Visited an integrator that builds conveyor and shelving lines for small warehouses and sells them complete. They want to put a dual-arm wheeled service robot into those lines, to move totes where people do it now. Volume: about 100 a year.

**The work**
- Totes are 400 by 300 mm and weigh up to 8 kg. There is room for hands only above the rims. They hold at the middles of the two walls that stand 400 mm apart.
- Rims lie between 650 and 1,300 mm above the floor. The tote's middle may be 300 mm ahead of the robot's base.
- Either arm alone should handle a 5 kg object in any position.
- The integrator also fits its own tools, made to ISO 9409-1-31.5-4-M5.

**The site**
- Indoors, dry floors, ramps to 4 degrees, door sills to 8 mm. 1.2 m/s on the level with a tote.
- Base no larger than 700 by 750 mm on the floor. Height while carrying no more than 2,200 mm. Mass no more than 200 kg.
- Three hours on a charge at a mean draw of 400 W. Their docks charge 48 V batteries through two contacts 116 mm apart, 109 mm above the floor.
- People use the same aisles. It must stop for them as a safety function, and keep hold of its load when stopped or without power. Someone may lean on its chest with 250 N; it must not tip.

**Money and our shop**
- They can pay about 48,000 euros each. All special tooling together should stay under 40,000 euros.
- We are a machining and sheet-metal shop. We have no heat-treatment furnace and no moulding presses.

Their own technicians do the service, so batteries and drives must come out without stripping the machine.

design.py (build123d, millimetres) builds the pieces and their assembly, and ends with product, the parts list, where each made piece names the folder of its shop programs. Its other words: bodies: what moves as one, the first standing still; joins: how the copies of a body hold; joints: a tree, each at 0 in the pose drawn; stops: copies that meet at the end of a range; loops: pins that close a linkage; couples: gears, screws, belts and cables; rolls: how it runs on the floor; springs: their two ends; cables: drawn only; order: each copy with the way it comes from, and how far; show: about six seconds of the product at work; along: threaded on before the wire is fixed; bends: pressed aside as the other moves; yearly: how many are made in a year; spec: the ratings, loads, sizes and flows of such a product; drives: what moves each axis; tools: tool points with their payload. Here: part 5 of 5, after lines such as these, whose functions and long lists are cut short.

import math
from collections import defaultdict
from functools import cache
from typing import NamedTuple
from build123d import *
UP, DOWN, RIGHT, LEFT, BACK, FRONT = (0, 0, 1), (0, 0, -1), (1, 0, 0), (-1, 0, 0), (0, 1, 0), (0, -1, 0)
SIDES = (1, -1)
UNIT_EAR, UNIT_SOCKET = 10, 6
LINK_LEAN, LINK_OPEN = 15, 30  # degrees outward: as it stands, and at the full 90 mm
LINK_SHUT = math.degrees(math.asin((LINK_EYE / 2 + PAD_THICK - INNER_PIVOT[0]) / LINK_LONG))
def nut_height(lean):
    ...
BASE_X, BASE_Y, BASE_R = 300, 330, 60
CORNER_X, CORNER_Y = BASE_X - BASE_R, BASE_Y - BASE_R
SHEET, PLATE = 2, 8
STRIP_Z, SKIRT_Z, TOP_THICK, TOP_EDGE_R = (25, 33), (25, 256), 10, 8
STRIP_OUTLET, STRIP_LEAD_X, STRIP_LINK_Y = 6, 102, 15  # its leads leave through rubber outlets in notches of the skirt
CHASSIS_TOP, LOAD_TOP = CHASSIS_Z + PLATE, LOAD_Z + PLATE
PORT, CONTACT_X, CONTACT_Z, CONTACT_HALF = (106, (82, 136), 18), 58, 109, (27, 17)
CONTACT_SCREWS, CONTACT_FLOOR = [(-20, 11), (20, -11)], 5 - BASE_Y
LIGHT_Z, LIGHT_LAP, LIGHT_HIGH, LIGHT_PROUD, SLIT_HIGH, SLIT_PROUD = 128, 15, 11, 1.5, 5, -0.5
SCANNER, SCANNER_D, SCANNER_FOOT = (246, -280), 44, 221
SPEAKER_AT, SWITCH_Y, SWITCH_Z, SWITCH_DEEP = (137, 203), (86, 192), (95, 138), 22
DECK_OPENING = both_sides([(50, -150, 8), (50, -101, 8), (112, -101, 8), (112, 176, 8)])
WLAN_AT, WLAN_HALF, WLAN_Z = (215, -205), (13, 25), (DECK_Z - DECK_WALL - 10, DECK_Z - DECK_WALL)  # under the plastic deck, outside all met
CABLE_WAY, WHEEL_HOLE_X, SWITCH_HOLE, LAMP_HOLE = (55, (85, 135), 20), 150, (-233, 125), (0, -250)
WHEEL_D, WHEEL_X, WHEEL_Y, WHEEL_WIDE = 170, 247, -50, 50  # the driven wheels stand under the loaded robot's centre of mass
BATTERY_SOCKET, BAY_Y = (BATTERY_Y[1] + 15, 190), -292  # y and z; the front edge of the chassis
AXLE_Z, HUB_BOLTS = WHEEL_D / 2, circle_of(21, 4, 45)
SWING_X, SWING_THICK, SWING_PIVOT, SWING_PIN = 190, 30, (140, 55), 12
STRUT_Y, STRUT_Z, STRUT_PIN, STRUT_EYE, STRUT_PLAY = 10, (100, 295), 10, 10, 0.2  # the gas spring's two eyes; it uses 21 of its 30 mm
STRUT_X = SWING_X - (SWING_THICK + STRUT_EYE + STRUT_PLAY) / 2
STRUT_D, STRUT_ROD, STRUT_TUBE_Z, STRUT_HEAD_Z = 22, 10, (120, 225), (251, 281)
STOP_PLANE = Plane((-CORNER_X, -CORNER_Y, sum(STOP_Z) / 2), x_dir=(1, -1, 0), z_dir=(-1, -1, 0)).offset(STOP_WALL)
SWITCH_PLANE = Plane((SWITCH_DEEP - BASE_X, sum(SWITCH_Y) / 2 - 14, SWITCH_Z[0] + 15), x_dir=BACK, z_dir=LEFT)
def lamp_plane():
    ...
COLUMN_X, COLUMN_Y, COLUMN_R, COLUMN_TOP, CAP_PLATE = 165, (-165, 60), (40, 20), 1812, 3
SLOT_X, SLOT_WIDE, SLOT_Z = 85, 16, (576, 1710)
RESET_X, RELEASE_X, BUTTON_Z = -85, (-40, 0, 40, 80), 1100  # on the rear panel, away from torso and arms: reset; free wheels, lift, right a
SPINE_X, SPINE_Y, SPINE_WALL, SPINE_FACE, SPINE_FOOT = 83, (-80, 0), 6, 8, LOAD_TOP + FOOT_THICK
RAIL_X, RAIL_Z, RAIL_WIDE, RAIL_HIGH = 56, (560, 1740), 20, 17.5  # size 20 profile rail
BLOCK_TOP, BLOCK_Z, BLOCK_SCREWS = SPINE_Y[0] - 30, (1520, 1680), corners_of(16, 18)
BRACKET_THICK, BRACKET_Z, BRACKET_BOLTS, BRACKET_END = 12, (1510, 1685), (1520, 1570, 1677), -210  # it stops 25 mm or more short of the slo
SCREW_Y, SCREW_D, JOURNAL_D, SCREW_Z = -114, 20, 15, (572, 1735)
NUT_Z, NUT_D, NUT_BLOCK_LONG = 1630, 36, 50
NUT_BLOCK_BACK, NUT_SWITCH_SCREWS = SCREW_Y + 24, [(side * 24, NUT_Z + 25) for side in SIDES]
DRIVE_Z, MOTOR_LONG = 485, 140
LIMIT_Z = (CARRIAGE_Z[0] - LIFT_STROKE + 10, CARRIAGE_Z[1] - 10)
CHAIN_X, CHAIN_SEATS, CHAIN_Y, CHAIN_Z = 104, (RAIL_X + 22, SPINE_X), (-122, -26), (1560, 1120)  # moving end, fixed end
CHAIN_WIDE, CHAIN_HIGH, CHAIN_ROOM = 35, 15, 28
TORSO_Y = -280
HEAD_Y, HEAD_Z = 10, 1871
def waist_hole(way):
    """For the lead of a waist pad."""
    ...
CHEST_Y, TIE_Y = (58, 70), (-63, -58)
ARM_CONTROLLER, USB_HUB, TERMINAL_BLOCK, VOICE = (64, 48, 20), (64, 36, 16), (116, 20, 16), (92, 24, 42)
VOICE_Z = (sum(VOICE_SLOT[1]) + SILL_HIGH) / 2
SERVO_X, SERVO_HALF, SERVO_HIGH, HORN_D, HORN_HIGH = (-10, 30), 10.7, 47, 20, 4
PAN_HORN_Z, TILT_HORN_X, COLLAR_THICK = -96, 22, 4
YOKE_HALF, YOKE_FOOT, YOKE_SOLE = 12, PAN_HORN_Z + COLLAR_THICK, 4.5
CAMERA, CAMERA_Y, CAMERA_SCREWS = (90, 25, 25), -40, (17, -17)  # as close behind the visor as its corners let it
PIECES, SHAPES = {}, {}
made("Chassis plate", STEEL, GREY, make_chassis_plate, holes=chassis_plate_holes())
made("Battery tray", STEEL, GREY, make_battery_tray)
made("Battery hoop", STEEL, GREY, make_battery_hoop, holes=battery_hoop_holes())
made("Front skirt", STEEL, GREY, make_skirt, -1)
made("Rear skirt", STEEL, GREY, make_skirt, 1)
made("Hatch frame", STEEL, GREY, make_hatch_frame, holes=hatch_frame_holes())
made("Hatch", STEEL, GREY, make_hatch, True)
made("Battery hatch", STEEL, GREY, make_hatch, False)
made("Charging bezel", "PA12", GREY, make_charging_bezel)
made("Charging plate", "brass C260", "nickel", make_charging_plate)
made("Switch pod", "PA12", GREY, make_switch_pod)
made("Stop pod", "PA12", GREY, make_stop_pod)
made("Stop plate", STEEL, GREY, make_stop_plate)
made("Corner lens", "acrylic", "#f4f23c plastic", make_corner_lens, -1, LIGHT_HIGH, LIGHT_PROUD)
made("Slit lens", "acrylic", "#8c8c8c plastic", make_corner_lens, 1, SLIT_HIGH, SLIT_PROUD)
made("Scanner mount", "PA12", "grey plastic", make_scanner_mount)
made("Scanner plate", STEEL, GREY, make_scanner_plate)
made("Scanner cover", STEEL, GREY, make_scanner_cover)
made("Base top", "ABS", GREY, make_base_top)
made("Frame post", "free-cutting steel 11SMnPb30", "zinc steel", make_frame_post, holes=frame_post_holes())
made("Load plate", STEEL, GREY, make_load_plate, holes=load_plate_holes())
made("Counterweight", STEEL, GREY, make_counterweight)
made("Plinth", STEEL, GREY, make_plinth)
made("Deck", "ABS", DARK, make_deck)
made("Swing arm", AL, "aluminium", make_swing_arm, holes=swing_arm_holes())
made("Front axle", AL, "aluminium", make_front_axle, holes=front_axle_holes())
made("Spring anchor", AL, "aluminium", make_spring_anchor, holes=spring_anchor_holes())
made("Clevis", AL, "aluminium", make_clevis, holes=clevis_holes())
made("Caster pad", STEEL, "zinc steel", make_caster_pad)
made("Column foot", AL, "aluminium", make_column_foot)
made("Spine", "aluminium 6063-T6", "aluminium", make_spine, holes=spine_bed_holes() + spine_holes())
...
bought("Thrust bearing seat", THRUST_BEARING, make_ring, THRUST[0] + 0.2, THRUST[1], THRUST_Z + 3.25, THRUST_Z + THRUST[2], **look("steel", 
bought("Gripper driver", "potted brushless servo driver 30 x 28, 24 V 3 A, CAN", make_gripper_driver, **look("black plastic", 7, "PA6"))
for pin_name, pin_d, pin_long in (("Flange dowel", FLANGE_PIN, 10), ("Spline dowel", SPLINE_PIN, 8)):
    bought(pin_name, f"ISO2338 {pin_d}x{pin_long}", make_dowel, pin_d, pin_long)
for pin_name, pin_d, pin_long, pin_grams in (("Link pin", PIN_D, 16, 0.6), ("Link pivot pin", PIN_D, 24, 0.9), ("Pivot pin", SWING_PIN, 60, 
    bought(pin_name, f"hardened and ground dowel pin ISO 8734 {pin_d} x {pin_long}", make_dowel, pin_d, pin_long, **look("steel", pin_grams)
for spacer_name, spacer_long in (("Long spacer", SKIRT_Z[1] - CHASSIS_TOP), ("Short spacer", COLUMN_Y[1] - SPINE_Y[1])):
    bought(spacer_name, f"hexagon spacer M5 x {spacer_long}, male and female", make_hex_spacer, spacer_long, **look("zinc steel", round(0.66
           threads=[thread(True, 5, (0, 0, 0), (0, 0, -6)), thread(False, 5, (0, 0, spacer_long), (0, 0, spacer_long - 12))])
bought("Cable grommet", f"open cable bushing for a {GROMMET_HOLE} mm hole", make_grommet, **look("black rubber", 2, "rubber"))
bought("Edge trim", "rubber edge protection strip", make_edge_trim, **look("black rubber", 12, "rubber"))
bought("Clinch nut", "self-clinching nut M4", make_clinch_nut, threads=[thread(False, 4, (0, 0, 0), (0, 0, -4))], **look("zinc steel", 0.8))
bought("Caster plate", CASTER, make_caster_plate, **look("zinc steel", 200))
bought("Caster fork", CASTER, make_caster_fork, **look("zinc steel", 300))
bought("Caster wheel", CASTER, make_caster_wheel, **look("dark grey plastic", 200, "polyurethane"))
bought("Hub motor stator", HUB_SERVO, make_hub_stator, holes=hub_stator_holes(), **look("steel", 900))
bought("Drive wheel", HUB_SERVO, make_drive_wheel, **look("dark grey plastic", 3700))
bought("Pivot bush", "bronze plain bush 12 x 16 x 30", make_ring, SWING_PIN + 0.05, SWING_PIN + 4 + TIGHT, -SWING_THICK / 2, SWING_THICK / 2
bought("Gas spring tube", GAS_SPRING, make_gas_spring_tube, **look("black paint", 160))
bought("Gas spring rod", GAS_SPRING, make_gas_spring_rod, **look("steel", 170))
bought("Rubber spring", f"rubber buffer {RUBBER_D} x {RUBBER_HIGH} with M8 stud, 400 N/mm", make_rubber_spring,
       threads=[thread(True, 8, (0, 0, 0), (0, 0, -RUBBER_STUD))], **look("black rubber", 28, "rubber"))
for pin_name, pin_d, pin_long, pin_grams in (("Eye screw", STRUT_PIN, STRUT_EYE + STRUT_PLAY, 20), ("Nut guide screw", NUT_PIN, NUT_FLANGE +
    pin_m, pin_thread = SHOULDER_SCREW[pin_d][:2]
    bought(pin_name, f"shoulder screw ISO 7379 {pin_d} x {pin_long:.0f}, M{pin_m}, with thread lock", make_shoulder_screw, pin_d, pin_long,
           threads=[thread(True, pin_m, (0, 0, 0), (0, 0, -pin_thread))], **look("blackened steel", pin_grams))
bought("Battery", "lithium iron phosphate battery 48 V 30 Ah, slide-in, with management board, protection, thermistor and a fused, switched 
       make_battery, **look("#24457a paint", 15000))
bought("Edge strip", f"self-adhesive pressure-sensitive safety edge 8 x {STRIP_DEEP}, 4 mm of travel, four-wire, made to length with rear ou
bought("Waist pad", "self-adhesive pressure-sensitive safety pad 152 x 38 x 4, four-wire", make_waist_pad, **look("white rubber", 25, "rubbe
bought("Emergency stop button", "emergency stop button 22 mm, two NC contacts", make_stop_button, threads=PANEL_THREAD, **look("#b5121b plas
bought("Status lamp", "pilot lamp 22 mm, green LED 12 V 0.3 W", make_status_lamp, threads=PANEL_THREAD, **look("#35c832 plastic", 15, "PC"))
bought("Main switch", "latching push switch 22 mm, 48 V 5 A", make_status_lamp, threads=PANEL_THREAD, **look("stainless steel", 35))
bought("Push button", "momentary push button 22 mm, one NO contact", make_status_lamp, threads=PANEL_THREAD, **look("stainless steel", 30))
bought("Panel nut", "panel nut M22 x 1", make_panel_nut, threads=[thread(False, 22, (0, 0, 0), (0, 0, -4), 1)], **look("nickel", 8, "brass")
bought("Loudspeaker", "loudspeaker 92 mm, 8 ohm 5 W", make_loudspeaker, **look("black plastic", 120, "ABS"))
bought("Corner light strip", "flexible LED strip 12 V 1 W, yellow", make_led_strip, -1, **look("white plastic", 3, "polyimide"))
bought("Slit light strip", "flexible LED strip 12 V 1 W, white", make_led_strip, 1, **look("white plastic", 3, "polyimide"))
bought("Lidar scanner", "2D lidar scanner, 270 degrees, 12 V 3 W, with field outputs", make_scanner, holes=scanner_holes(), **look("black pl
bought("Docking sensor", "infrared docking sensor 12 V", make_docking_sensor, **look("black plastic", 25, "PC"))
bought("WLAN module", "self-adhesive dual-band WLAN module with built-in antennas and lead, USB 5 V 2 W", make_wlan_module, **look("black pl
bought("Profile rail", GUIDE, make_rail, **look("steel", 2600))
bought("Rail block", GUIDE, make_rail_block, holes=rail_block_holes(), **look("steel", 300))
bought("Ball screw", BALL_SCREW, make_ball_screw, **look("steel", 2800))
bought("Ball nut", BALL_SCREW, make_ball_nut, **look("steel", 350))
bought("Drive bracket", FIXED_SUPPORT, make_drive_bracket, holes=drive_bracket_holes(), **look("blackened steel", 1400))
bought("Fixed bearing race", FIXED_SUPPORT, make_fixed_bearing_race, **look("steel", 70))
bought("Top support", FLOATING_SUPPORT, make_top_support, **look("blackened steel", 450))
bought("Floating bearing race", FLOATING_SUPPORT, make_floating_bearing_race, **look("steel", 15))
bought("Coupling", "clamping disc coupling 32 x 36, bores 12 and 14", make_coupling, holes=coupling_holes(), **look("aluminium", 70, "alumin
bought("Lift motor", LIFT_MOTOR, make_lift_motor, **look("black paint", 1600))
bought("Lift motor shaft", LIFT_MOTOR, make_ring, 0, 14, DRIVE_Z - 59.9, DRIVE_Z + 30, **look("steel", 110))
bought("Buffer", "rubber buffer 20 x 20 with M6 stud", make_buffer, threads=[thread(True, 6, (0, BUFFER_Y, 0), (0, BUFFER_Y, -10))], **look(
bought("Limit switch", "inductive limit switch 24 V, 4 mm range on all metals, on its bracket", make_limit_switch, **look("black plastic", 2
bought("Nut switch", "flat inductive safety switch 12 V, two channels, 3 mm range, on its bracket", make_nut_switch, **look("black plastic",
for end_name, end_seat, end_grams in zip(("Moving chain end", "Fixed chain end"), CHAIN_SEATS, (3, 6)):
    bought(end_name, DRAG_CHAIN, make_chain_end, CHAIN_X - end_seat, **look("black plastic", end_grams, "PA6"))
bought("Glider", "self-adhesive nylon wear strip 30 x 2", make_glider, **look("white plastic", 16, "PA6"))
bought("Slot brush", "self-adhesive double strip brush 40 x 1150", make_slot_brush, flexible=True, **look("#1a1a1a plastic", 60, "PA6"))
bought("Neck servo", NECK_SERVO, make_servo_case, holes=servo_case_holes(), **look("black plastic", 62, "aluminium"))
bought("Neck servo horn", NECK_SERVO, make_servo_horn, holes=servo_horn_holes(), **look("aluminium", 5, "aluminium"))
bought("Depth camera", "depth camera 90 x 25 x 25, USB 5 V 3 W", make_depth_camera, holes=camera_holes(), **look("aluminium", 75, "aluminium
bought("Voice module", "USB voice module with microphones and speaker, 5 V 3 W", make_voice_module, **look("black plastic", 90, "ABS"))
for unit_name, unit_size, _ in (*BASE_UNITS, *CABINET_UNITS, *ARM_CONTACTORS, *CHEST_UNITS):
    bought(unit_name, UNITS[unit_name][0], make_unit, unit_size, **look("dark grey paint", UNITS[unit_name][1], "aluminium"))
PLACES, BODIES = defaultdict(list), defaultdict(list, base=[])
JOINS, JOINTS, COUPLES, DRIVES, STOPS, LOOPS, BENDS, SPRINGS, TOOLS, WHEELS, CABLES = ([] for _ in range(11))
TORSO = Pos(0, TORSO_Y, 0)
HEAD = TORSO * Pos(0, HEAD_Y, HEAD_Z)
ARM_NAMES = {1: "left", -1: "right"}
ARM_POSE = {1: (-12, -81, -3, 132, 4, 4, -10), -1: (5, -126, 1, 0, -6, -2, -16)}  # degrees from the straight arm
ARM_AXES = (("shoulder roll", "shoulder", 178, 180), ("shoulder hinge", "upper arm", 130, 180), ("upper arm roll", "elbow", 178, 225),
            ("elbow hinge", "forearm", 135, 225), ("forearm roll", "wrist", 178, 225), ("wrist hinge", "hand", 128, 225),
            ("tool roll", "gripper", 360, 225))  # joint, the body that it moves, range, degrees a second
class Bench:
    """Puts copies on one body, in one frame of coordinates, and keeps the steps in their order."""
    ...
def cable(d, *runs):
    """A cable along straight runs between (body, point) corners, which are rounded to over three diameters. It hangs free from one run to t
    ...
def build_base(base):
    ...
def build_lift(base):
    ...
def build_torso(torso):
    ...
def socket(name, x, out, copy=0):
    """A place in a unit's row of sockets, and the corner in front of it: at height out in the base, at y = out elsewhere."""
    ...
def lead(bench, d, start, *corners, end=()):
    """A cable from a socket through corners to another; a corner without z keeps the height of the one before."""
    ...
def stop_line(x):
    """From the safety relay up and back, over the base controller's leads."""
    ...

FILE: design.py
def wire_base(base):
    def battery(x, out):
        return [(x, *BATTERY_SOCKET), (x, BATTERY_SOCKET[0], out)]

    def lamp(x):
        return (x, -225, 285), (x, LAMP_HOLE[1]), (x, LAMP_HOLE[1], LOAD_TOP + 6), lamp_plane().from_local_coords((x, 0, -18))

    def strip(sx, sy):
        reach = (BASE_R - SHEET - 7) / math.sqrt(2)
        return sx * (CORNER_X + reach), sy * (CORNER_Y + reach), LIGHT_Z

    gap, control = BAY_Y - 8, "Base controller"
    lead(base, 8, battery(-55, 248), end=socket("Fuse block", -55, 248))
    lead(base, 8, socket("Fuse block", -64, 224), end=socket("Contactor", -97, 224))
    lead(base, 8, socket("Contactor", -53, 220), end=socket("Contactor", -53, 220, 1))
    lead(base, 8, socket("Contactor", -62, 220, 1), end=socket("Wheel driver", -62, 220))
    lead(base, 3, socket("Contactor", -80, 206), (-140, -185), (-205, -185), end=socket("Precharge relay", -205, 206))
    lead(base, 3, socket("Contactor", -79, 206, 1), (-100, -120), (-195, -120), end=socket("Precharge relay", -195, 206))
    lead(base, 5, socket("Wheel driver", 55, 206), (100, -120), (203, -120), end=socket("Brake resistor", 207, 206))
    lead(base, 5, socket("Fuse block", -78, 225), (-125, -235), (-125, 95), SWITCH_HOLE, (*SWITCH_HOLE, SWITCH_PLANE.origin.Z), SWITCH_PLANE.offset(-18).origin)
    for side, x in zip(SIDES, (-12, -22)):
        hole, arm = side * WHEEL_HOLE_X, base.on(f"{ARM_NAMES[side]} swing arm")
        cable(7, base.via(*socket("Wheel driver", side * 70, 205), (hole, WHEEL_Y, 205), (hole, WHEEL_Y, 175)),
              arm.via((hole, WHEEL_Y, AXLE_Z + 25), (hole, WHEEL_Y, AXLE_Z), (side * SWING_X, WHEEL_Y, AXLE_Z)))  # it slides in its grommet as the wheel rises
        head, solenoid = STRUT_HEAD_Z[0], (side * (STRUT_X - 6), STRUT_Y - 16)
        cable(2.5, base.via(*socket("Wheel driver", side * 48, 234), (side * 110, -60, 234), (side * 130, -40, 234)),
              base.on(f"{ARM_NAMES[side]} gas spring rod").via((*solenoid, head - 4), (*solenoid, head)))
        lead(base, 5, battery(x, 242), (x, gap), (side * CONTACT_X, gap, 170), (side * CONTACT_X, gap, CONTACT_Z), (side * CONTACT_X, CONTACT_FLOOR))
    lead(base, 3, socket(control, 16, 212), end=socket("Wheel driver", 16, 212))
    lead(base, 4, socket(control, 26, 204), end=socket("Safety relay", 26, 204))
    lead(base, 3, socket(control, 32, 222), (0, -270), (0, gap, 165), (0, gap, 120), (0, 17 - BASE_Y))
    lead(base, 2.5, socket(control, 38, 235), *lamp(-3))
    lead(base, 2.5, socket(control, 45, 192), (30, -140), (-122, -140), (-122, -250), strip(-1, -1))
    lead(base, 2.5, socket(control, 52, 197), (35, -134), (-122, -134), (-122, 305), (-225, 305, 160), strip(-1, 1))
    lead(base, 4, socket(control, 60, 260), (60, 200), (-130, 200), (25 - SCANNER[0], 275, 240))
    lead(base, 3, socket(control, 68, 260), (68, 215), (-110, 215), (-245, 195, 230), (-245, SPEAKER_AT[0]), (SHEET + 28 - BASE_X, *SPEAKER_AT))
    lead(base, 2.5, socket(control, 84, 194), (122, -140), (122, 305), (225, 305, 160), strip(1, 1))
    lead(base, 4, socket(control, 91, 240), (150, SCANNER[1]), (SCANNER[0] - 25, SCANNER[1]))
    lead(base, 2.5, socket(control, 98, 194), (130, -240), strip(1, -1))


def wire_stops(base):
    relay, button, gap = "Safety relay", STOP_PLANE.offset(SHEET - 34).origin, BAY_Y - 8
    edge_x, edge_y, edge_z = BASE_X - STRIP_OUTLET, BASE_Y - STRIP_OUTLET, sum(STRIP_Z) / 2
    lead(base, 3, socket(relay, 15, 200), (-30, -235), (-65, -235), end=socket("Contactor", -65, 200))
    lead(base, 3, socket(relay, 20, 200), (-30, -187), (-71, -187), end=socket("Contactor", -71, 200, 1))
    lead(base, 3, socket(relay, 33, 200), (12, -288), (-110, -288), (-215, -195), end=socket("Precharge relay", -215, 200))
    lead(base, 3, socket(relay, 76, 226), (76, -130), end=socket("Wheel driver", 40, 226))
    lead(base, 4, socket(relay, 42, button.Z), (25, -290), (-120, -290), (-170, -215), (button.X + 33, button.Y + 33), button)
    lead(base, 4, socket(relay, 84, 218), (128, -215), (128, 200), (-button.X - 33, -button.Y - 33, button.Z), (-button.X, -button.Y))
    lead(base, 3, stop_line(72.5), (76, 228), (-120, 228, 258), (25 - SCANNER[0], 288, 236))
    lead(base, 3, socket(relay, 94, 232), (150, SCANNER[1] - 10), (SCANNER[0] - 25, SCANNER[1] - 10))
    lead(base, 3, socket(relay, STRIP_LEAD_X, 205), (STRIP_LEAD_X, gap), (STRIP_LEAD_X, gap, edge_z), (STRIP_LEAD_X, -edge_y))
    for side in SIDES:
        lead(base, 3, [(side * edge_x, -STRIP_LINK_Y, edge_z)], (side * (edge_x - 12), -STRIP_LINK_Y), (side * (edge_x - 12), STRIP_LINK_Y), (side * edge_x, STRIP_LINK_Y))
    for copy, (start, x) in enumerate(((46, -41), (65, 29))):
        lead(base, 3, stop_line(start), (x, 93), end=socket("Arm contactor", x, 93, copy))
    lead(base, 3, stop_line(50), (-20, 112), end=socket("Lift driver", -20, 112))
    release, panel = "Brake release unit", COLUMN_Y[1] + SHEET - 18
    lead(base, 2.5, stop_line(54), (0, 118), (0, 118, 770), (RESET_X, 118, 830), (RESET_X, 25, 990), (RESET_X, 25, BUTTON_Z), (RESET_X, panel))
    for x in RELEASE_X:
        lead(base, 2.5, socket(release, x / 2 - 25, 70), (x / 2 - 25, 70, 930), (x / 2, 18, 990), (x / 2, 18, 1030), (x, 18, BUTTON_Z - 30), (x, 18, BUTTON_Z), (x, panel))
    lead(base, 3, socket("Wheel driver", 24, 248), (-10, 112), end=socket(release, -10, 112))
    for x, unit in ((22, "Converter 12 V"), (30, "Lift driver")):
        lead(base, 3, socket(release, x, 86), end=socket(unit, x - 2, 86))


def wire_column(base):
    control = "Base controller"
    lead(base, 8, socket("Contactor", -97, 282, 1), (22, 100), end=socket("Converter 24 V", 22, 100))
    lead(base, 7, socket("Converter 24 V", -35, 78), end=socket("Arm contactor", -35, 78))
    lead(base, 7, socket("Arm contactor", -26, 72), end=socket("Arm contactor", 20, 72, 1))
    lead(base, 8, socket("Contactor", -88, 266, 1), (35, 120), end=socket("Lift driver", 35, 120))
    lead(base, 5, socket("Fuse block", -44, 241), (-44, 104), end=socket("Converter 12 V", -44, 104))
    lead(base, 5, socket(control, 2, 254), (-36, 125), end=socket("Converter 12 V", -36, 125))
    lead(base, 5, socket(control, 9, 254), (-28, 125), end=socket("Ethernet switch", -28, 125))
    for d, x, y, a, b in ((5, -15, 90, "Converter 12 V", "Computer"), (4, -7, 100, "Converter 12 V", "Ethernet switch"),
                          (5, 3, 90, "Computer", "Ethernet switch"), (3, 12, 90, "Computer", "Lift driver")):
        lead(base, d, socket(a, x, y), end=socket(b, x, y))
    behind = DECK_OPENING[3][1] - 8  # between the gussets and the rim of the deck's opening
    lead(base, 3, socket("Computer", 45, behind), (45, behind, sum(WLAN_Z) / 2), (WLAN_AT[0], behind), (WLAN_AT[0], WLAN_AT[1] + WLAN_HALF[1]))
    flank = -SPINE_X - 23
    lead(base, 7, socket("Lift driver", -46, 70), (flank, 70), (flank, SCREW_Y, DRIVE_Z - 35), (-30, SCREW_Y))
    lead(base, 3, socket("Lift driver", -37, 55), (-37, 55, 565), (flank, 50), (flank, SCREW_Y, LIMIT_Z[0]), (-SPINE_X - 14, SCREW_Y - 9))
    lead(base, 3, socket("Lift driver", -30, 52), (-30, 52, 577), (-SPINE_X - 2, 40), (-SPINE_X - 2, -15), (-SPINE_X - 2, -15, LIMIT_Z[1] - 40),
         (-SPINE_X - 7, -100), (-SPINE_X - 7, -100, LIMIT_Z[1] - 9))
    torso, chest, top, (moving, fixed) = base.on("torso"), base.on("torso", TORSO), BRACKET_Z[1], CHAIN_Y

    def down_to_terminal(x, y, z):
        return [(x + 8, y, z), (x, y - 8, 1660), *socket("Terminal block", x, y - 8)[::-1]]

    def up_the_chain(x, start):
        _, y, z = start[-1]
        return (base.via(*start, (x, y, z + 45), (x, fixed + 56, z + 115), (x, fixed + 56, CHAIN_Z[1] + 80), (x, fixed, CHAIN_Z[1] + 80), (x, fixed, CHAIN_Z[1] - 20)),
                torso.via((x, moving, CHAIN_Z[0] - 20), (x, moving, CHAIN_Z[0] + 45)))

    runs = (  # diameter, x in the chain, way to the chain, x, y, z behind the slot, y in the torso, way from there
        (7, CHAIN_X - 6.5, [*socket("Arm contactor", 39, 78, 1), (39, 78, 450)], (SLOT_X, -112, top + 5), 48,
         [(46, 48, top + 5), (40, -4, 1665), (0, 5, 1600), *socket("Terminal block", 0, 5)[::-1]]),
        (5, CHAIN_X, socket("Ethernet switch", 40, 70), (SLOT_X - 3, -103, top + 12), 42, [(55, 42, top + 12), (24, 15, 1690), *socket("Data hub", 24, 15)[::-1]]),
        (5, CHAIN_X + 11, [*stop_line(59), (8, 112, 272), (8, 112, 740)], (SLOT_X + 3, -96, top + 12), 25, down_to_terminal(50, -22, top + 12)),
        (4, CHAIN_X + 5.5, socket("Brake release unit", 47, 66), (SLOT_X, -87, top + 19), 33, down_to_terminal(42, -22, top + 19)))
    for d, x, start, slot, inside, end in runs:
        rise, ride = up_the_chain(x, start)
        cable(d, rise, ride + torso.via((x, slot[1], top - 45), slot, (slot[0], TORSO_Y + inside, slot[2])) + chest.via(*end))
    rise, ride = up_the_chain(CHAIN_X - 12, [*stop_line(69), (45, 112, 272), (45, 112, 600)])
    between, switch = CHAIN_Z[0] + 45, NUT_BLOCK_BACK + 4  # the nut switch's lead crosses the rail between two blocks
    cable(3, rise, ride + torso.via((RAIL_X + 24, BLOCK_TOP + 5, between), (RAIL_X - 18, BLOCK_TOP + 5, between), (30, switch, NUT_Z - 10), (24, switch, NUT_Z + 5), (12, switch, NUT_Z + 5)))
    cable(CHAIN_HIGH, base.via((CHAIN_X, fixed, CHAIN_Z[1]), (CHAIN_X, fixed, CHAIN_Z[1] - 20)), torso.via((CHAIN_X, moving, CHAIN_Z[0] - 20), (CHAIN_X, moving, CHAIN_Z[0])))


def wire_torso(torso):
    controller = CHEST_Y[0] - ARM_CONTROLLER[2] - UNIT_SOCKET
    for side in SIDES:
        lead(torso, 5, socket("Terminal block", side * 17, 12), (side * 32, 12, 1523), (side * 32, controller))
        lead(torso, 4, socket("Data hub", side * 16, 18), (side * 16, 18, 1565), (side * 32, 18, 1545), (side * 32, controller))
        lead(torso, 4, socket("Terminal block", side * 28, 2), (side * 32, 2, 1534), (side * 32, controller))
        x, y, z = waist_hole(side).at
        lead(torso, 3, socket("Terminal block", side * 35, 15), (side * 35, 15, 1440), (x, y, 1390), (x, y, z))
    lead(torso, 3, socket("Terminal block", -8, 22), end=socket("Data hub", -8, 22))
    lead(torso, 3, socket("Data hub", -24, -80), (-24, -80, VOICE_Z + VOICE[1] / 2))
    lead(torso, 3, socket("Data hub", 0, -40), (0, -40, HEAD_Z - 126), (0, HEAD_Y - SERVO_X[1]))
    fixed, neck, head = (torso.on(body, HEAD) for body in ("torso", "neck", "head"))

    def along_yoke(x):
        return neck.via((x, 5, PAN_HORN_Z - 2), (x, 14, YOKE_FOOT + 3), (x, 42, -78), (x, 62, -60), (x, 38, -28))

    cable(3, fixed.via((-SERVO_HALF, 0, -134), (-24, 0, -134), (-24, 0, -122)), along_yoke(-17) + neck.via((-17, 20, -22), (-17, 20, -SERVO_HALF)))
    cable(3, torso.via(*socket("Data hub", 8, -22)) + fixed.via((36, -32, -170), (36, -32, -140), (28, -16, -122)),
          along_yoke(17) + neck.via((17, 20, -26)), head.via((17, CAMERA_Y + 4, -24), (17, CAMERA_Y - 12, -24), (17, CAMERA_Y - 12, -CAMERA[2] / 2)))


def copies(name):
    build, sizes = SHAPES[name]
    piece = build(*sizes)
    return [place * piece for place in PLACES[name]]


robot = Bench("base")
build_base(robot)
build_lift(robot)
build_torso(robot.on("torso", TORSO))
wire_base(robot)
wire_stops(robot)
wire_column(robot)
wire_torso(robot.on("torso", TORSO))

if __name__ == "__main__":
    assembly = Compound(children=[
        *copies("Chassis plate"),  # Chassis plate
        *copies("Battery tray"),  # Battery tray
        *copies("Battery hoop"),  # Battery hoop
        *copies("Front skirt"),  # Front skirt
        *copies("Rear skirt"),  # Rear skirt
        *copies("Hatch frame"),  # Hatch frame
        *copies("Edge strip"),  # Edge strip
        *copies("Cable grommet"),  # Cable grommet
        *copies("Switch pod"),  # Switch pod
        *copies("Main switch"),  # Main switch
        *copies("Panel nut"),  # Panel nut
        *copies("Loudspeaker"),  # Loudspeaker
        *copies("Corner lens"),  # Corner lens
        *copies("Corner light strip"),  # Corner light strip
        *copies("Slit lens"),  # Slit lens
        *copies("Slit light strip"),  # Slit light strip
        *copies("Stop pod"),  # Stop pod
        *copies("Stop plate"),  # Stop plate
        *copies("Tapping screw 2.9x9.5"),  # Tapping screw 2.9x9.5
        *copies("Emergency stop button"),  # Emergency stop button
        *copies("Scanner plate"),  # Scanner plate
        *copies("Lidar scanner"),  # Lidar scanner
        *copies("Button screw M3x6"),  # Button screw M3x6
        *copies("Scanner mount"),  # Scanner mount
        *copies("Scanner cover"),  # Scanner cover
        *copies("Frame post"),  # Frame post
        *copies("Cap screw M8x20, thread lock"),  # Cap screw M8x20, thread lock
        *copies("Front axle"),  # Front axle
        *copies("Pivot bush"),  # Pivot bush
        *copies("Clevis"),  # Clevis
        *copies("Pivot pin"),  # Pivot pin
        *copies("Rubber spring"),  # Rubber spring
        *copies("Caster plate"),  # Caster plate
        *copies("Caster fork"),  # Caster fork
        *copies("Caster wheel"),  # Caster wheel
        *copies("Button screw M8x20, thread lock"),  # Button screw M8x20, thread lock
        *copies("Countersunk screw M6x20, thread lock"),  # Countersunk screw M6x20, thread lock
        *copies("Caster pad"),  # Caster pad
        *copies("Button screw M8x40, thread lock"),  # Button screw M8x40, thread lock
        *copies("Swing arm"),  # Swing arm
        *copies("Hub motor stator"),  # Hub motor stator
        *copies("Drive wheel"),  # Drive wheel
        *copies("Cap screw M6x40, thread lock"),  # Cap screw M6x40, thread lock
        *copies("Gas spring tube"),  # Gas spring tube
        *copies("Gas spring rod"),  # Gas spring rod
        *copies("Eye screw"),  # Eye screw
        *copies("Cap screw M6x20, thread lock"),  # Cap screw M6x20, thread lock
        *copies("Spring anchor"),  # Spring anchor
        *copies("Wheel driver"),  # Wheel driver
        *copies("Cap screw M4x8, thread lock"),  # Cap screw M4x8, thread lock
        *copies("Contactor"),  # Contactor
        *copies("Base controller"),  # Base controller
        *copies("Fuse block"),  # Fuse block
        *copies("Safety relay"),  # Safety relay
        *copies("Precharge relay"),  # Precharge relay
        *copies("Brake resistor"),  # Brake resistor
        *copies("Battery"),  # Battery
        *copies("Button screw M5x12"),  # Button screw M5x12
        *copies("Battery hatch"),  # Battery hatch
        *copies("Button screw M4x6"),  # Button screw M4x6
        *copies("Hatch"),  # Hatch
        *copies("Charging bezel"),  # Charging bezel
        *copies("Docking sensor"),  # Docking sensor
        *copies("Charging plate"),  # Charging plate
        *copies("Long spacer"),  # Long spacer
        *copies("Base top"),  # Base top
        *copies("Button screw M5x20"),  # Button screw M5x20
        *copies("Load plate"),  # Load plate
        *copies("Plinth"),  # Plinth
        *copies("Short spacer"),  # Short spacer
        *copies("Counterweight"),  # Counterweight
        *copies("Cap screw M8x35, thread lock"),  # Cap screw M8x35, thread lock
        *copies("Deck"),  # Deck
        *copies("WLAN module"),  # WLAN module
        *copies("Status lamp"),  # Status lamp
        *copies("Cabinet cleat"),  # Cabinet cleat
        *copies("Clinch nut"),  # Clinch nut
        *copies("Cover cleat"),  # Cover cleat
        *copies("Column foot"),  # Column foot
        *copies("Spine"),  # Spine
        *copies("Countersunk screw M8x30, thread lock"),  # Countersunk screw M8x30, thread lock
        *copies("Gusset"),  # Gusset
        *copies("Cap screw M6x16, thread lock"),  # Cap screw M6x16, thread lock
        *copies("Countersunk screw M5x25, thread lock"),  # Countersunk screw M5x25, thread lock
        *copies("Profile rail"),  # Profile rail
        *copies("Cap screw M5x16, thread lock"),  # Cap screw M5x16, thread lock
        *copies("Rail block"),  # Rail block
        *copies("Ball screw"),  # Ball screw
        *copies("Ball nut"),  # Ball nut
        *copies("Nut spring"),  # Nut spring
        *copies("Nut block"),  # Nut block
        *copies("Nut guide screw"),  # Nut guide screw
        *copies("Nut switch"),  # Nut switch
        *copies("Cap screw M3x8, thread lock"),  # Cap screw M3x8, thread lock
        *copies("Drive bracket"),  # Drive bracket
        *copies("Fixed bearing race"),  # Fixed bearing race
        *copies("Top support"),  # Top support
        *copies("Floating bearing race"),  # Floating bearing race
        *copies("Coupling"),  # Coupling
        *copies("Lift motor"),  # Lift motor
        *copies("Lift motor shaft"),  # Lift motor shaft
        *copies("Cap screw M3x12, thread lock"),  # Cap screw M3x12, thread lock
        *copies("Carriage bar"),  # Carriage bar
        *copies("Carriage plate"),  # Carriage plate
        *copies("Glider"),  # Glider
        *copies("Slot bracket"),  # Slot bracket
        *copies("Cap screw M6x22, thread lock"),  # Cap screw M6x22, thread lock
        *copies("Cap screw M5x45, thread lock"),  # Cap screw M5x45, thread lock
        *copies("Countersunk screw M6x25, thread lock"),  # Countersunk screw M6x25, thread lock
        *copies("Stop block"),  # Stop block
        *copies("Buffer"),  # Buffer
        *copies("Cap screw M5x20, thread lock"),  # Cap screw M5x20, thread lock
        *copies("Limit switch"),  # Limit switch
        *copies("Moving chain end"),  # Moving chain end
        *copies("Button screw M4x8, thread lock"),  # Button screw M4x8, thread lock
        *copies("Fixed chain end"),  # Fixed chain end
        *copies("Chain trough"),  # Chain trough
        *copies("Arm contactor"),  # Arm contactor
        *copies("Edge trim"),  # Edge trim
        *copies("Converter 24 V"),  # Converter 24 V
        *copies("Lift driver"),  # Lift driver
        *copies("Converter 12 V"),  # Converter 12 V
        *copies("Computer"),  # Computer
        *copies("Ethernet switch"),  # Ethernet switch
        *copies("Brake release unit"),  # Brake release unit
        *copies("Left column cover"),  # Left column cover
        *copies("Cover bridge"),  # Cover bridge
        *copies("Right column cover"),  # Right column cover
        *copies("Slot brush"),  # Slot brush
        *copies("Rear panel"),  # Rear panel
        *copies("Push button"),  # Push button
        *copies("Front strip"),  # Front strip
        *copies("Column cap"),  # Column cap
        *copies("Button screw M4x12"),  # Button screw M4x12
        *copies("Button screw M8x20"),  # Button screw M8x20
        *copies("Cabinet back"),  # Cabinet back
        *copies("Cabinet side"),  # Cabinet side
        *copies("Rear shell"),  # Rear shell
        *copies("Lower shell post"),  # Lower shell post
        *copies("Upper shell post"),  # Upper shell post
        *copies("Waist pad"),  # Waist pad
        *copies("Chest plate"),  # Chest plate
        *copies("Arm seat"),  # Arm seat
        *copies("Cap screw M6x25, thread lock"),  # Cap screw M6x25, thread lock
        *copies("Tapping screw 2.9x19"),  # Tapping screw 2.9x19
        *copies("Arm base"),  # Arm base
        *copies("Motor housing large"),  # Motor housing large
        *copies("Rotor bearing outer"),  # Rotor bearing outer
        *copies("Rotor bearing inner"),  # Rotor bearing inner
        *copies("Stator large"),  # Stator large
        *copies("Rotor shaft large"),  # Rotor shaft large
        *copies("Tube bush"),  # Tube bush
        *copies("Magnet rotor large"),  # Magnet rotor large
        *copies("Wave washer"),  # Wave washer
        *copies("End shield large"),  # End shield large
        *copies("Lead bush large"),  # Lead bush large
        *copies("Brake large"),  # Brake large
        *copies("Brake disc large"),  # Brake disc large
        *copies("Motor encoder ring"),  # Motor encoder ring
        *copies("Circular spline large"),  # Circular spline large
        *copies("Flexspline large"),  # Flexspline large
        *copies("Wave generator large"),  # Wave generator large
        *copies("Circlip"),  # Circlip
        *copies("Friction shim large"),  # Friction shim large
        *copies("Output bearing outer large"),  # Output bearing outer large
        *copies("Output bearing inner large"),  # Output bearing inner large
        *copies("Outer shim large"),  # Outer shim large
        *copies("Inner shim large"),  # Inner shim large
        *copies("Spline dowel"),  # Spline dowel
        *copies("Bearing ring large"),  # Bearing ring large
        *copies("Cap screw M3x60, thread lock"),  # Cap screw M3x60, thread lock
        *copies("Output seal large"),  # Output seal large
        *copies("Output hub large"),  # Output hub large
        *copies("Centre tube large"),  # Centre tube large
        *copies("Cap screw M4x20, thread lock"),  # Cap screw M4x20, thread lock
        *copies("Output encoder ring"),  # Output encoder ring
        *copies("Tube guard"),  # Tube guard
        *copies("Heat spreader"),  # Heat spreader
        *copies("Encoder head"),  # Encoder head
        *copies("Thermal pad"),  # Thermal pad
        *copies("Drive board"),  # Drive board
        *copies("Cap screw M2x8, thread lock"),  # Cap screw M2x8, thread lock
        *copies("Harness clip"),  # Harness clip
        *copies("Countersunk screw M3x10, thread lock"),  # Countersunk screw M3x10, thread lock
        *copies("Joint band 78"),  # Joint band 78
        *copies("Shoulder link"),  # Shoulder link
        *copies("Countersunk screw M3x8, thread lock"),  # Countersunk screw M3x8, thread lock
        *copies("Joint band 73"),  # Joint band 73
        *copies("Harness grommet"),  # Harness grommet
        *copies("Upper arm link"),  # Upper arm link
        *copies("Cap screw M4x12, thread lock"),  # Cap screw M4x12, thread lock
        *copies("Shoulder cap"),  # Shoulder cap
        *copies("Motor housing middle"),  # Motor housing middle
        *copies("Stator middle"),  # Stator middle
        *copies("Rotor shaft middle"),  # Rotor shaft middle
        *copies("Magnet rotor middle"),  # Magnet rotor middle

        *copies("End shield middle"),  # End shield middle
        *copies("Lead bush middle"),  # Lead bush middle
        *copies("Brake middle"),  # Brake middle
        *copies("Brake disc middle"),  # Brake disc middle
        *copies("Circular spline middle"),  # Circular spline middle
        *copies("Flexspline middle"),  # Flexspline middle
        *copies("Wave generator middle"),  # Wave generator middle
        *copies("Friction shim middle"),  # Friction shim middle
        *copies("Output bearing outer middle"),  # Output bearing outer middle
        *copies("Output bearing inner middle"),  # Output bearing inner middle
        *copies("Outer shim middle"),  # Outer shim middle
        *copies("Inner shim middle"),  # Inner shim middle
        *copies("Bearing ring middle twin"),  # Bearing ring middle twin
        *copies("Cap screw M2.5x50, thread lock"),  # Cap screw M2.5x50, thread lock
        *copies("Output seal middle"),  # Output seal middle
        *copies("Output hub middle twin"),  # Output hub middle twin
        *copies("Centre tube middle twin"),  # Centre tube middle twin
        *copies("Cap screw M4x25, thread lock"),  # Cap screw M4x25, thread lock
        *copies("Joint band 67"),  # Joint band 67
        *copies("Elbow link"),  # Elbow link
        *copies("Bearing ring middle"),  # Bearing ring middle
        *copies("Output hub middle"),  # Output hub middle
        *copies("Centre tube middle"),  # Centre tube middle
        *copies("Cap screw M4x18, thread lock"),  # Cap screw M4x18, thread lock
        *copies("Joint band 62"),  # Joint band 62
        *copies("Forearm link"),  # Forearm link
        *copies("Elbow cap"),  # Elbow cap
        *copies("Motor housing small"),  # Motor housing small
        *copies("Stator small"),  # Stator small
        *copies("Rotor shaft small"),  # Rotor shaft small
        *copies("Magnet rotor small"),  # Magnet rotor small
        *copies("End shield small"),  # End shield small
        *copies("Lead bush"),  # Lead bush
        *copies("Brake small"),  # Brake small
        *copies("Brake disc small"),  # Brake disc small
        *copies("Circular spline small"),  # Circular spline small
        *copies("Flexspline small"),  # Flexspline small
        *copies("Wave generator small"),  # Wave generator small
        *copies("Friction shim small"),  # Friction shim small
        *copies("Output bearing outer small"),  # Output bearing outer small
        *copies("Output bearing inner small"),  # Output bearing inner small
        *copies("Outer shim small"),  # Outer shim small
        *copies("Inner shim small"),  # Inner shim small
        *copies("Bearing ring small"),  # Bearing ring small
        *copies("Cap screw M2.5x45, thread lock"),  # Cap screw M2.5x45, thread lock
        *copies("Output seal small"),  # Output seal small
        *copies("Output hub small"),  # Output hub small
        *copies("Centre tube small"),  # Centre tube small
        *copies("Cap screw M3x18, thread lock"),  # Cap screw M3x18, thread lock
        *copies("Joint band 57"),  # Joint band 57
        *copies("Wrist link"),  # Wrist link
        *copies("Joint band 54"),  # Joint band 54
        *copies("Hand link"),  # Hand link
        *copies("Wrist cap"),  # Wrist cap
        *copies("Tool flange"),  # Tool flange
        *copies("Slip ring"),  # Slip ring
        *copies("Tool socket"),  # Tool socket
        *copies("Joint band 55"),  # Joint band 55
        *copies("Flange dowel"),  # Flange dowel
        *copies("Gripper foot"),  # Gripper foot
        *copies("Cap screw M5x12, thread lock"),  # Cap screw M5x12, thread lock
        *copies("Gripper shell"),  # Gripper shell
        *copies("Link pivot pin"),  # Link pivot pin
        *copies("Inner link"),  # Inner link
        *copies("Link pin"),  # Link pin
        *copies("Outer link"),  # Outer link
        *copies("Finger"),  # Finger
        *copies("Finger pad"),  # Finger pad
        *copies("Gripper motor"),  # Gripper motor
        *copies("Gripper spindle"),  # Gripper spindle
        *copies("Thrust bearing race"),  # Thrust bearing race
        *copies("Thrust bearing seat"),  # Thrust bearing seat
        *copies("Gripper nut"),  # Gripper nut
        *copies("Gripper driver"),  # Gripper driver
        *copies("Tool plug"),  # Tool plug
        *copies("Gripper lid"),  # Gripper lid
        *copies("Countersunk screw M3x25, thread lock"),  # Countersunk screw M3x25, thread lock
        *copies("Arm controller"),  # Arm controller
        *copies("Data hub"),  # Data hub
        *copies("Terminal block"),  # Terminal block
        *copies("Neck bracket"),  # Neck bracket
        *copies("Neck servo"),  # Neck servo
        *copies("Neck servo horn"),  # Neck servo horn
        *copies("Neck collar"),  # Neck collar
        *copies("Neck yoke"),  # Neck yoke
        *copies("Cap screw M2.5x12, thread lock"),  # Cap screw M2.5x12, thread lock
        *copies("Head cradle"),  # Head cradle
        *copies("Depth camera"),  # Depth camera
        *copies("Camera hood"),  # Camera hood
        *copies("Cap screw M2.5x10, thread lock"),  # Cap screw M2.5x10, thread lock
        *copies("Helmet front"),  # Helmet front
        *copies("Visor"),  # Visor
        *copies("Helmet rear"),  # Helmet rear
        *copies("Tie plate"),  # Tie plate
        *copies("Voice module"),  # Voice module
        *copies("Front shell"),  # Front shell
        *copies("Chest panel"),  # Chest panel
        *copies("Voice sill"),  # Voice sill
        *copies("Left waist lug"),  # Left waist lug
        *copies("Left shoulder lug"),  # Left shoulder lug
        *copies("Right waist lug"),  # Right waist lug
        *copies("Right shoulder lug"),  # Right shoulder lug
    ])


def arms_to(angles, grip):
    """Both arms in a pose that is given for the left one, with the links of the grippers at this lean."""
    move = {f"{hand} grip": round(nut_height(grip) - nut_height(LINK_LEAN), 2) for hand in ARM_NAMES.values()}
    for side, hand in ARM_NAMES.items():
        move.update({f"{hand} {axis[0]}": angle * (1 if k % 2 else side) - ARM_POSE[side][k] for k, (axis, angle) in enumerate(zip(ARM_AXES, angles))})
    return move


CARRY, REACH = (-58, -71, 130, 102, 99, 94, 24), (-74, -83, 131, 50, 100, 91, 57)  # hands straight down, 400 mm apart
SHOW = [
    {"move": {"roll": 400, "lift": -400, "head tilt": 30, **arms_to(CARRY, LINK_OPEN)}, "seconds": 3},
    {"move": arms_to(REACH, LINK_OPEN), "seconds": 0.8},
    {"move": {"lift": -500}, "seconds": 0.8},
    {"move": arms_to(REACH, LINK_SHUT + 3), "seconds": 1},
    {"move": {"lift": -400, **arms_to(CARRY, LINK_SHUT + 3)}, "seconds": 1},
    {"move": {"roll": 100, "head tilt": 10, "head pan": -25}, "seconds": 1.5},
    {"move": {"lift": -100, "head tilt": 0, "head pan": 0}, "seconds": 2.2},
    {"move": arms_to(REACH, LINK_SHUT + 3), "seconds": 0.8},
    {"move": arms_to(REACH, LINK_OPEN), "seconds": 1},
    {"move": {"lift": 0}, "seconds": 0.8},
    {"move": dict.fromkeys(["roll", *arms_to(CARRY, LINK_OPEN)], 0), "seconds": 1.5}]

product = {
    "name": "Dual-arm wheeled service robot",
    "yearly": 100,
    "pieces": PIECES,
    "bodies": BODIES,
    "joins": JOINS,
    "joints": JOINTS,
    "couples": COUPLES,
    "loops": LOOPS,
    "stops": STOPS,
    "bends": BENDS,
    "springs": SPRINGS,
    # Totes hang from hands that point down, and ask next to nothing of the wrists. With the hand level, 5 kg ask 13 N m of a wrist:
    # over its rated 10 and under its peak of 28, so the controller limits the time in that pose by the winding's current.
    "drives": DRIVES,
    "tools": TOOLS,
    # With the lift up it tips forward at 21 degrees empty, at 17 with 8 kg at the chest and at 13.5 with 10 kg at full reach; backward at 25,
    # or at a push of 330 N on the chest. A stop brakes at 1.2 m/s2, equal to 7 degrees, and to 12 down a 5 degree ramp.
    # The gas springs are free only while it drives. They lock at rest, without power and in the last 0.3 m/s of every stop, so that they can't
    # push the base over; while they are free no caster lifts under 14 degrees backward, or 11 forward in the travel pose, 7 at full reach.
    # Sideways it leans on the front axle's rubber springs from 4 degrees on, and tips at 15; curves are taken at 0.6 m/s2, equal to 3.5.
    # The driven pair carries 720 N: a level stop needs a friction of 0.32 in any pose, and one down the ramp 0.51 empty and 0.56 with 10 kg.
    # It drives at 1.5 m/s in the travel pose, with the load at the chest and the lift 400 mm or more down, and at 0.3 m/s otherwise, on ramps
    # and in reverse. The base controller's inertial unit lets it on to a ramp with a load only in that pose, and with the lift 600 mm down.
    # Where the scanners' fields are muted, at a conveyor or the dock, it creeps at 0.05 m/s and stops within the edge strip's 4 mm.
    # The torso bears on what it comes down on with 105 to 170 N and its load's weight, never with the lift's thrust. The lift creeps over its lowest 50 mm.
    "rolls": {"along": FRONT, "wheels": WHEELS},
    # Supply rails; each cable holds both poles
    #   48 V 30 A, drives: battery, fuse block, two contactors in series; from there 8 mm cables to the wheel driver, the lift driver and
    #     the 24 V converter. The precharge relay bridges the second contactor for a second before that closes, with 2.2 A at most.
    #     The wheel driver's chopper burns off in the brake resistor what wheels and lift give back, 5 mm.
    #   48 V 5 A, control: fuse block, main switch, 12 V converter. The battery's plug, behind the rear hatch, isolates everything.
    #   Charging, 15 A: one 5 mm core from each plate to the battery's charge port, which is dead until the dock is found.
    #   24 V 25 A: 24 V converter, two arm contactors in series, 7 mm cable in the drag chain, terminal block; from there 10 A to each
    #     arm controller and 3 A to the data hub.
    #   12 V 10 A: 12 V converter to the computer, the Ethernet switch, the brake release unit and the base controller, which feeds the safety relay.
    #   24 V 4 A, release: the brake release unit's own cells, also with a flat battery. It reaches brakes and locks only, and no bridge.
    # Loads and inputs
    #   Hub motors, their encoders and brakes: wheel driver, one 7 mm hybrid cable each; the driver has CAN from the base controller.
    #   The gas springs' solenoids: wheel driver, 2.5 mm.
    #   Lift motor, its encoder and brake: lift driver, 7 mm hybrid cable. Two limit switches: lift driver, 3 mm. CAN comes from the computer.
    #   Arm motors and brakes: their own leads to the joint's drive board, which is plugged on to the encoder's head. Its bridge and the
    #     shoulder motors' leads are sized for 10.5 A at the rated torque and 18.7 A at the peak.
    #     The harness runs from the arm controller from board to board: loose ETFE cores, free to twist, two of AWG 20 for each pole,
    #     a CAN pair and one of AWG 26 for the release. Each length is soldered to one board, goes through the centre tube, and then gets the keyed housings for the next.
    #     The last ends at the slip ring, whose other side feeds the tool socket and the gripper.
    #     An arm takes 200 W at most, 8.3 A, which its controller shares out: it slows a loaded axis, and the full torque stays, since
    #     the bridges step the current up. It also burns off what the joints give back when they slow down.
    #   Neck servos (12 V bus, pan first), depth camera and voice module (USB): data hub, 3 mm. Its Ethernet runs in the drag chain, 5 mm.
    #   WLAN module, by which it takes its orders (USB): computer, 3 mm.
    #   Scanners (4 mm), docking sensor, loudspeaker (3 mm), light strips and status lamp (2.5 mm): base controller.
    #   Safety relay's inputs: both channels of each stop button (4 mm); the scanners' field outputs, the edge strips, the nut switch and
    #     the waist pads (3 mm); the reset button (2.5 mm). It starts the stop ramps of the wheel and lift drivers (3 mm), and on two channels
    #     those of both arm controllers (5 mm in the drag chain, with the pads' cores; terminal block; 4 mm). After 0.2 s, or 18 degrees of a
    #     shoulder, it drops the arm contactors: all 14 bridges lose power and their brakes close, whatever the software does.
    #     Within 1.5 s it takes the torque off wheels and lift and drops the 48 V contactors, and their brakes close. All four contactors
    #     have a 3 mm lead with their mirror contacts, and a welded contact bars the reset. The grippers lock themselves; the neck has no brakes.
    #   Four release buttons (2.5 mm) work while they are held, with the torque off. One frees the wheels' brakes and the gas springs; one
    #     the lift's brake, whose shorted motor lets it sink slowly. One for each arm feeds that arm's release core (4 mm in the drag chain,
    #     terminal block, harness), 1.4 A: on each board two diodes and a transistor free the brake, with no processor and with the bridge dead.
    #     The arm sinks against the dynamic brake in its controller, and its gripper keeps its load.
    "cables": CABLES,
    "order": robot.order,
    "show": SHOW,
    "spec": {"grams": 157000, "volts": 48, "watts": 400, "run_hours": 3},
}
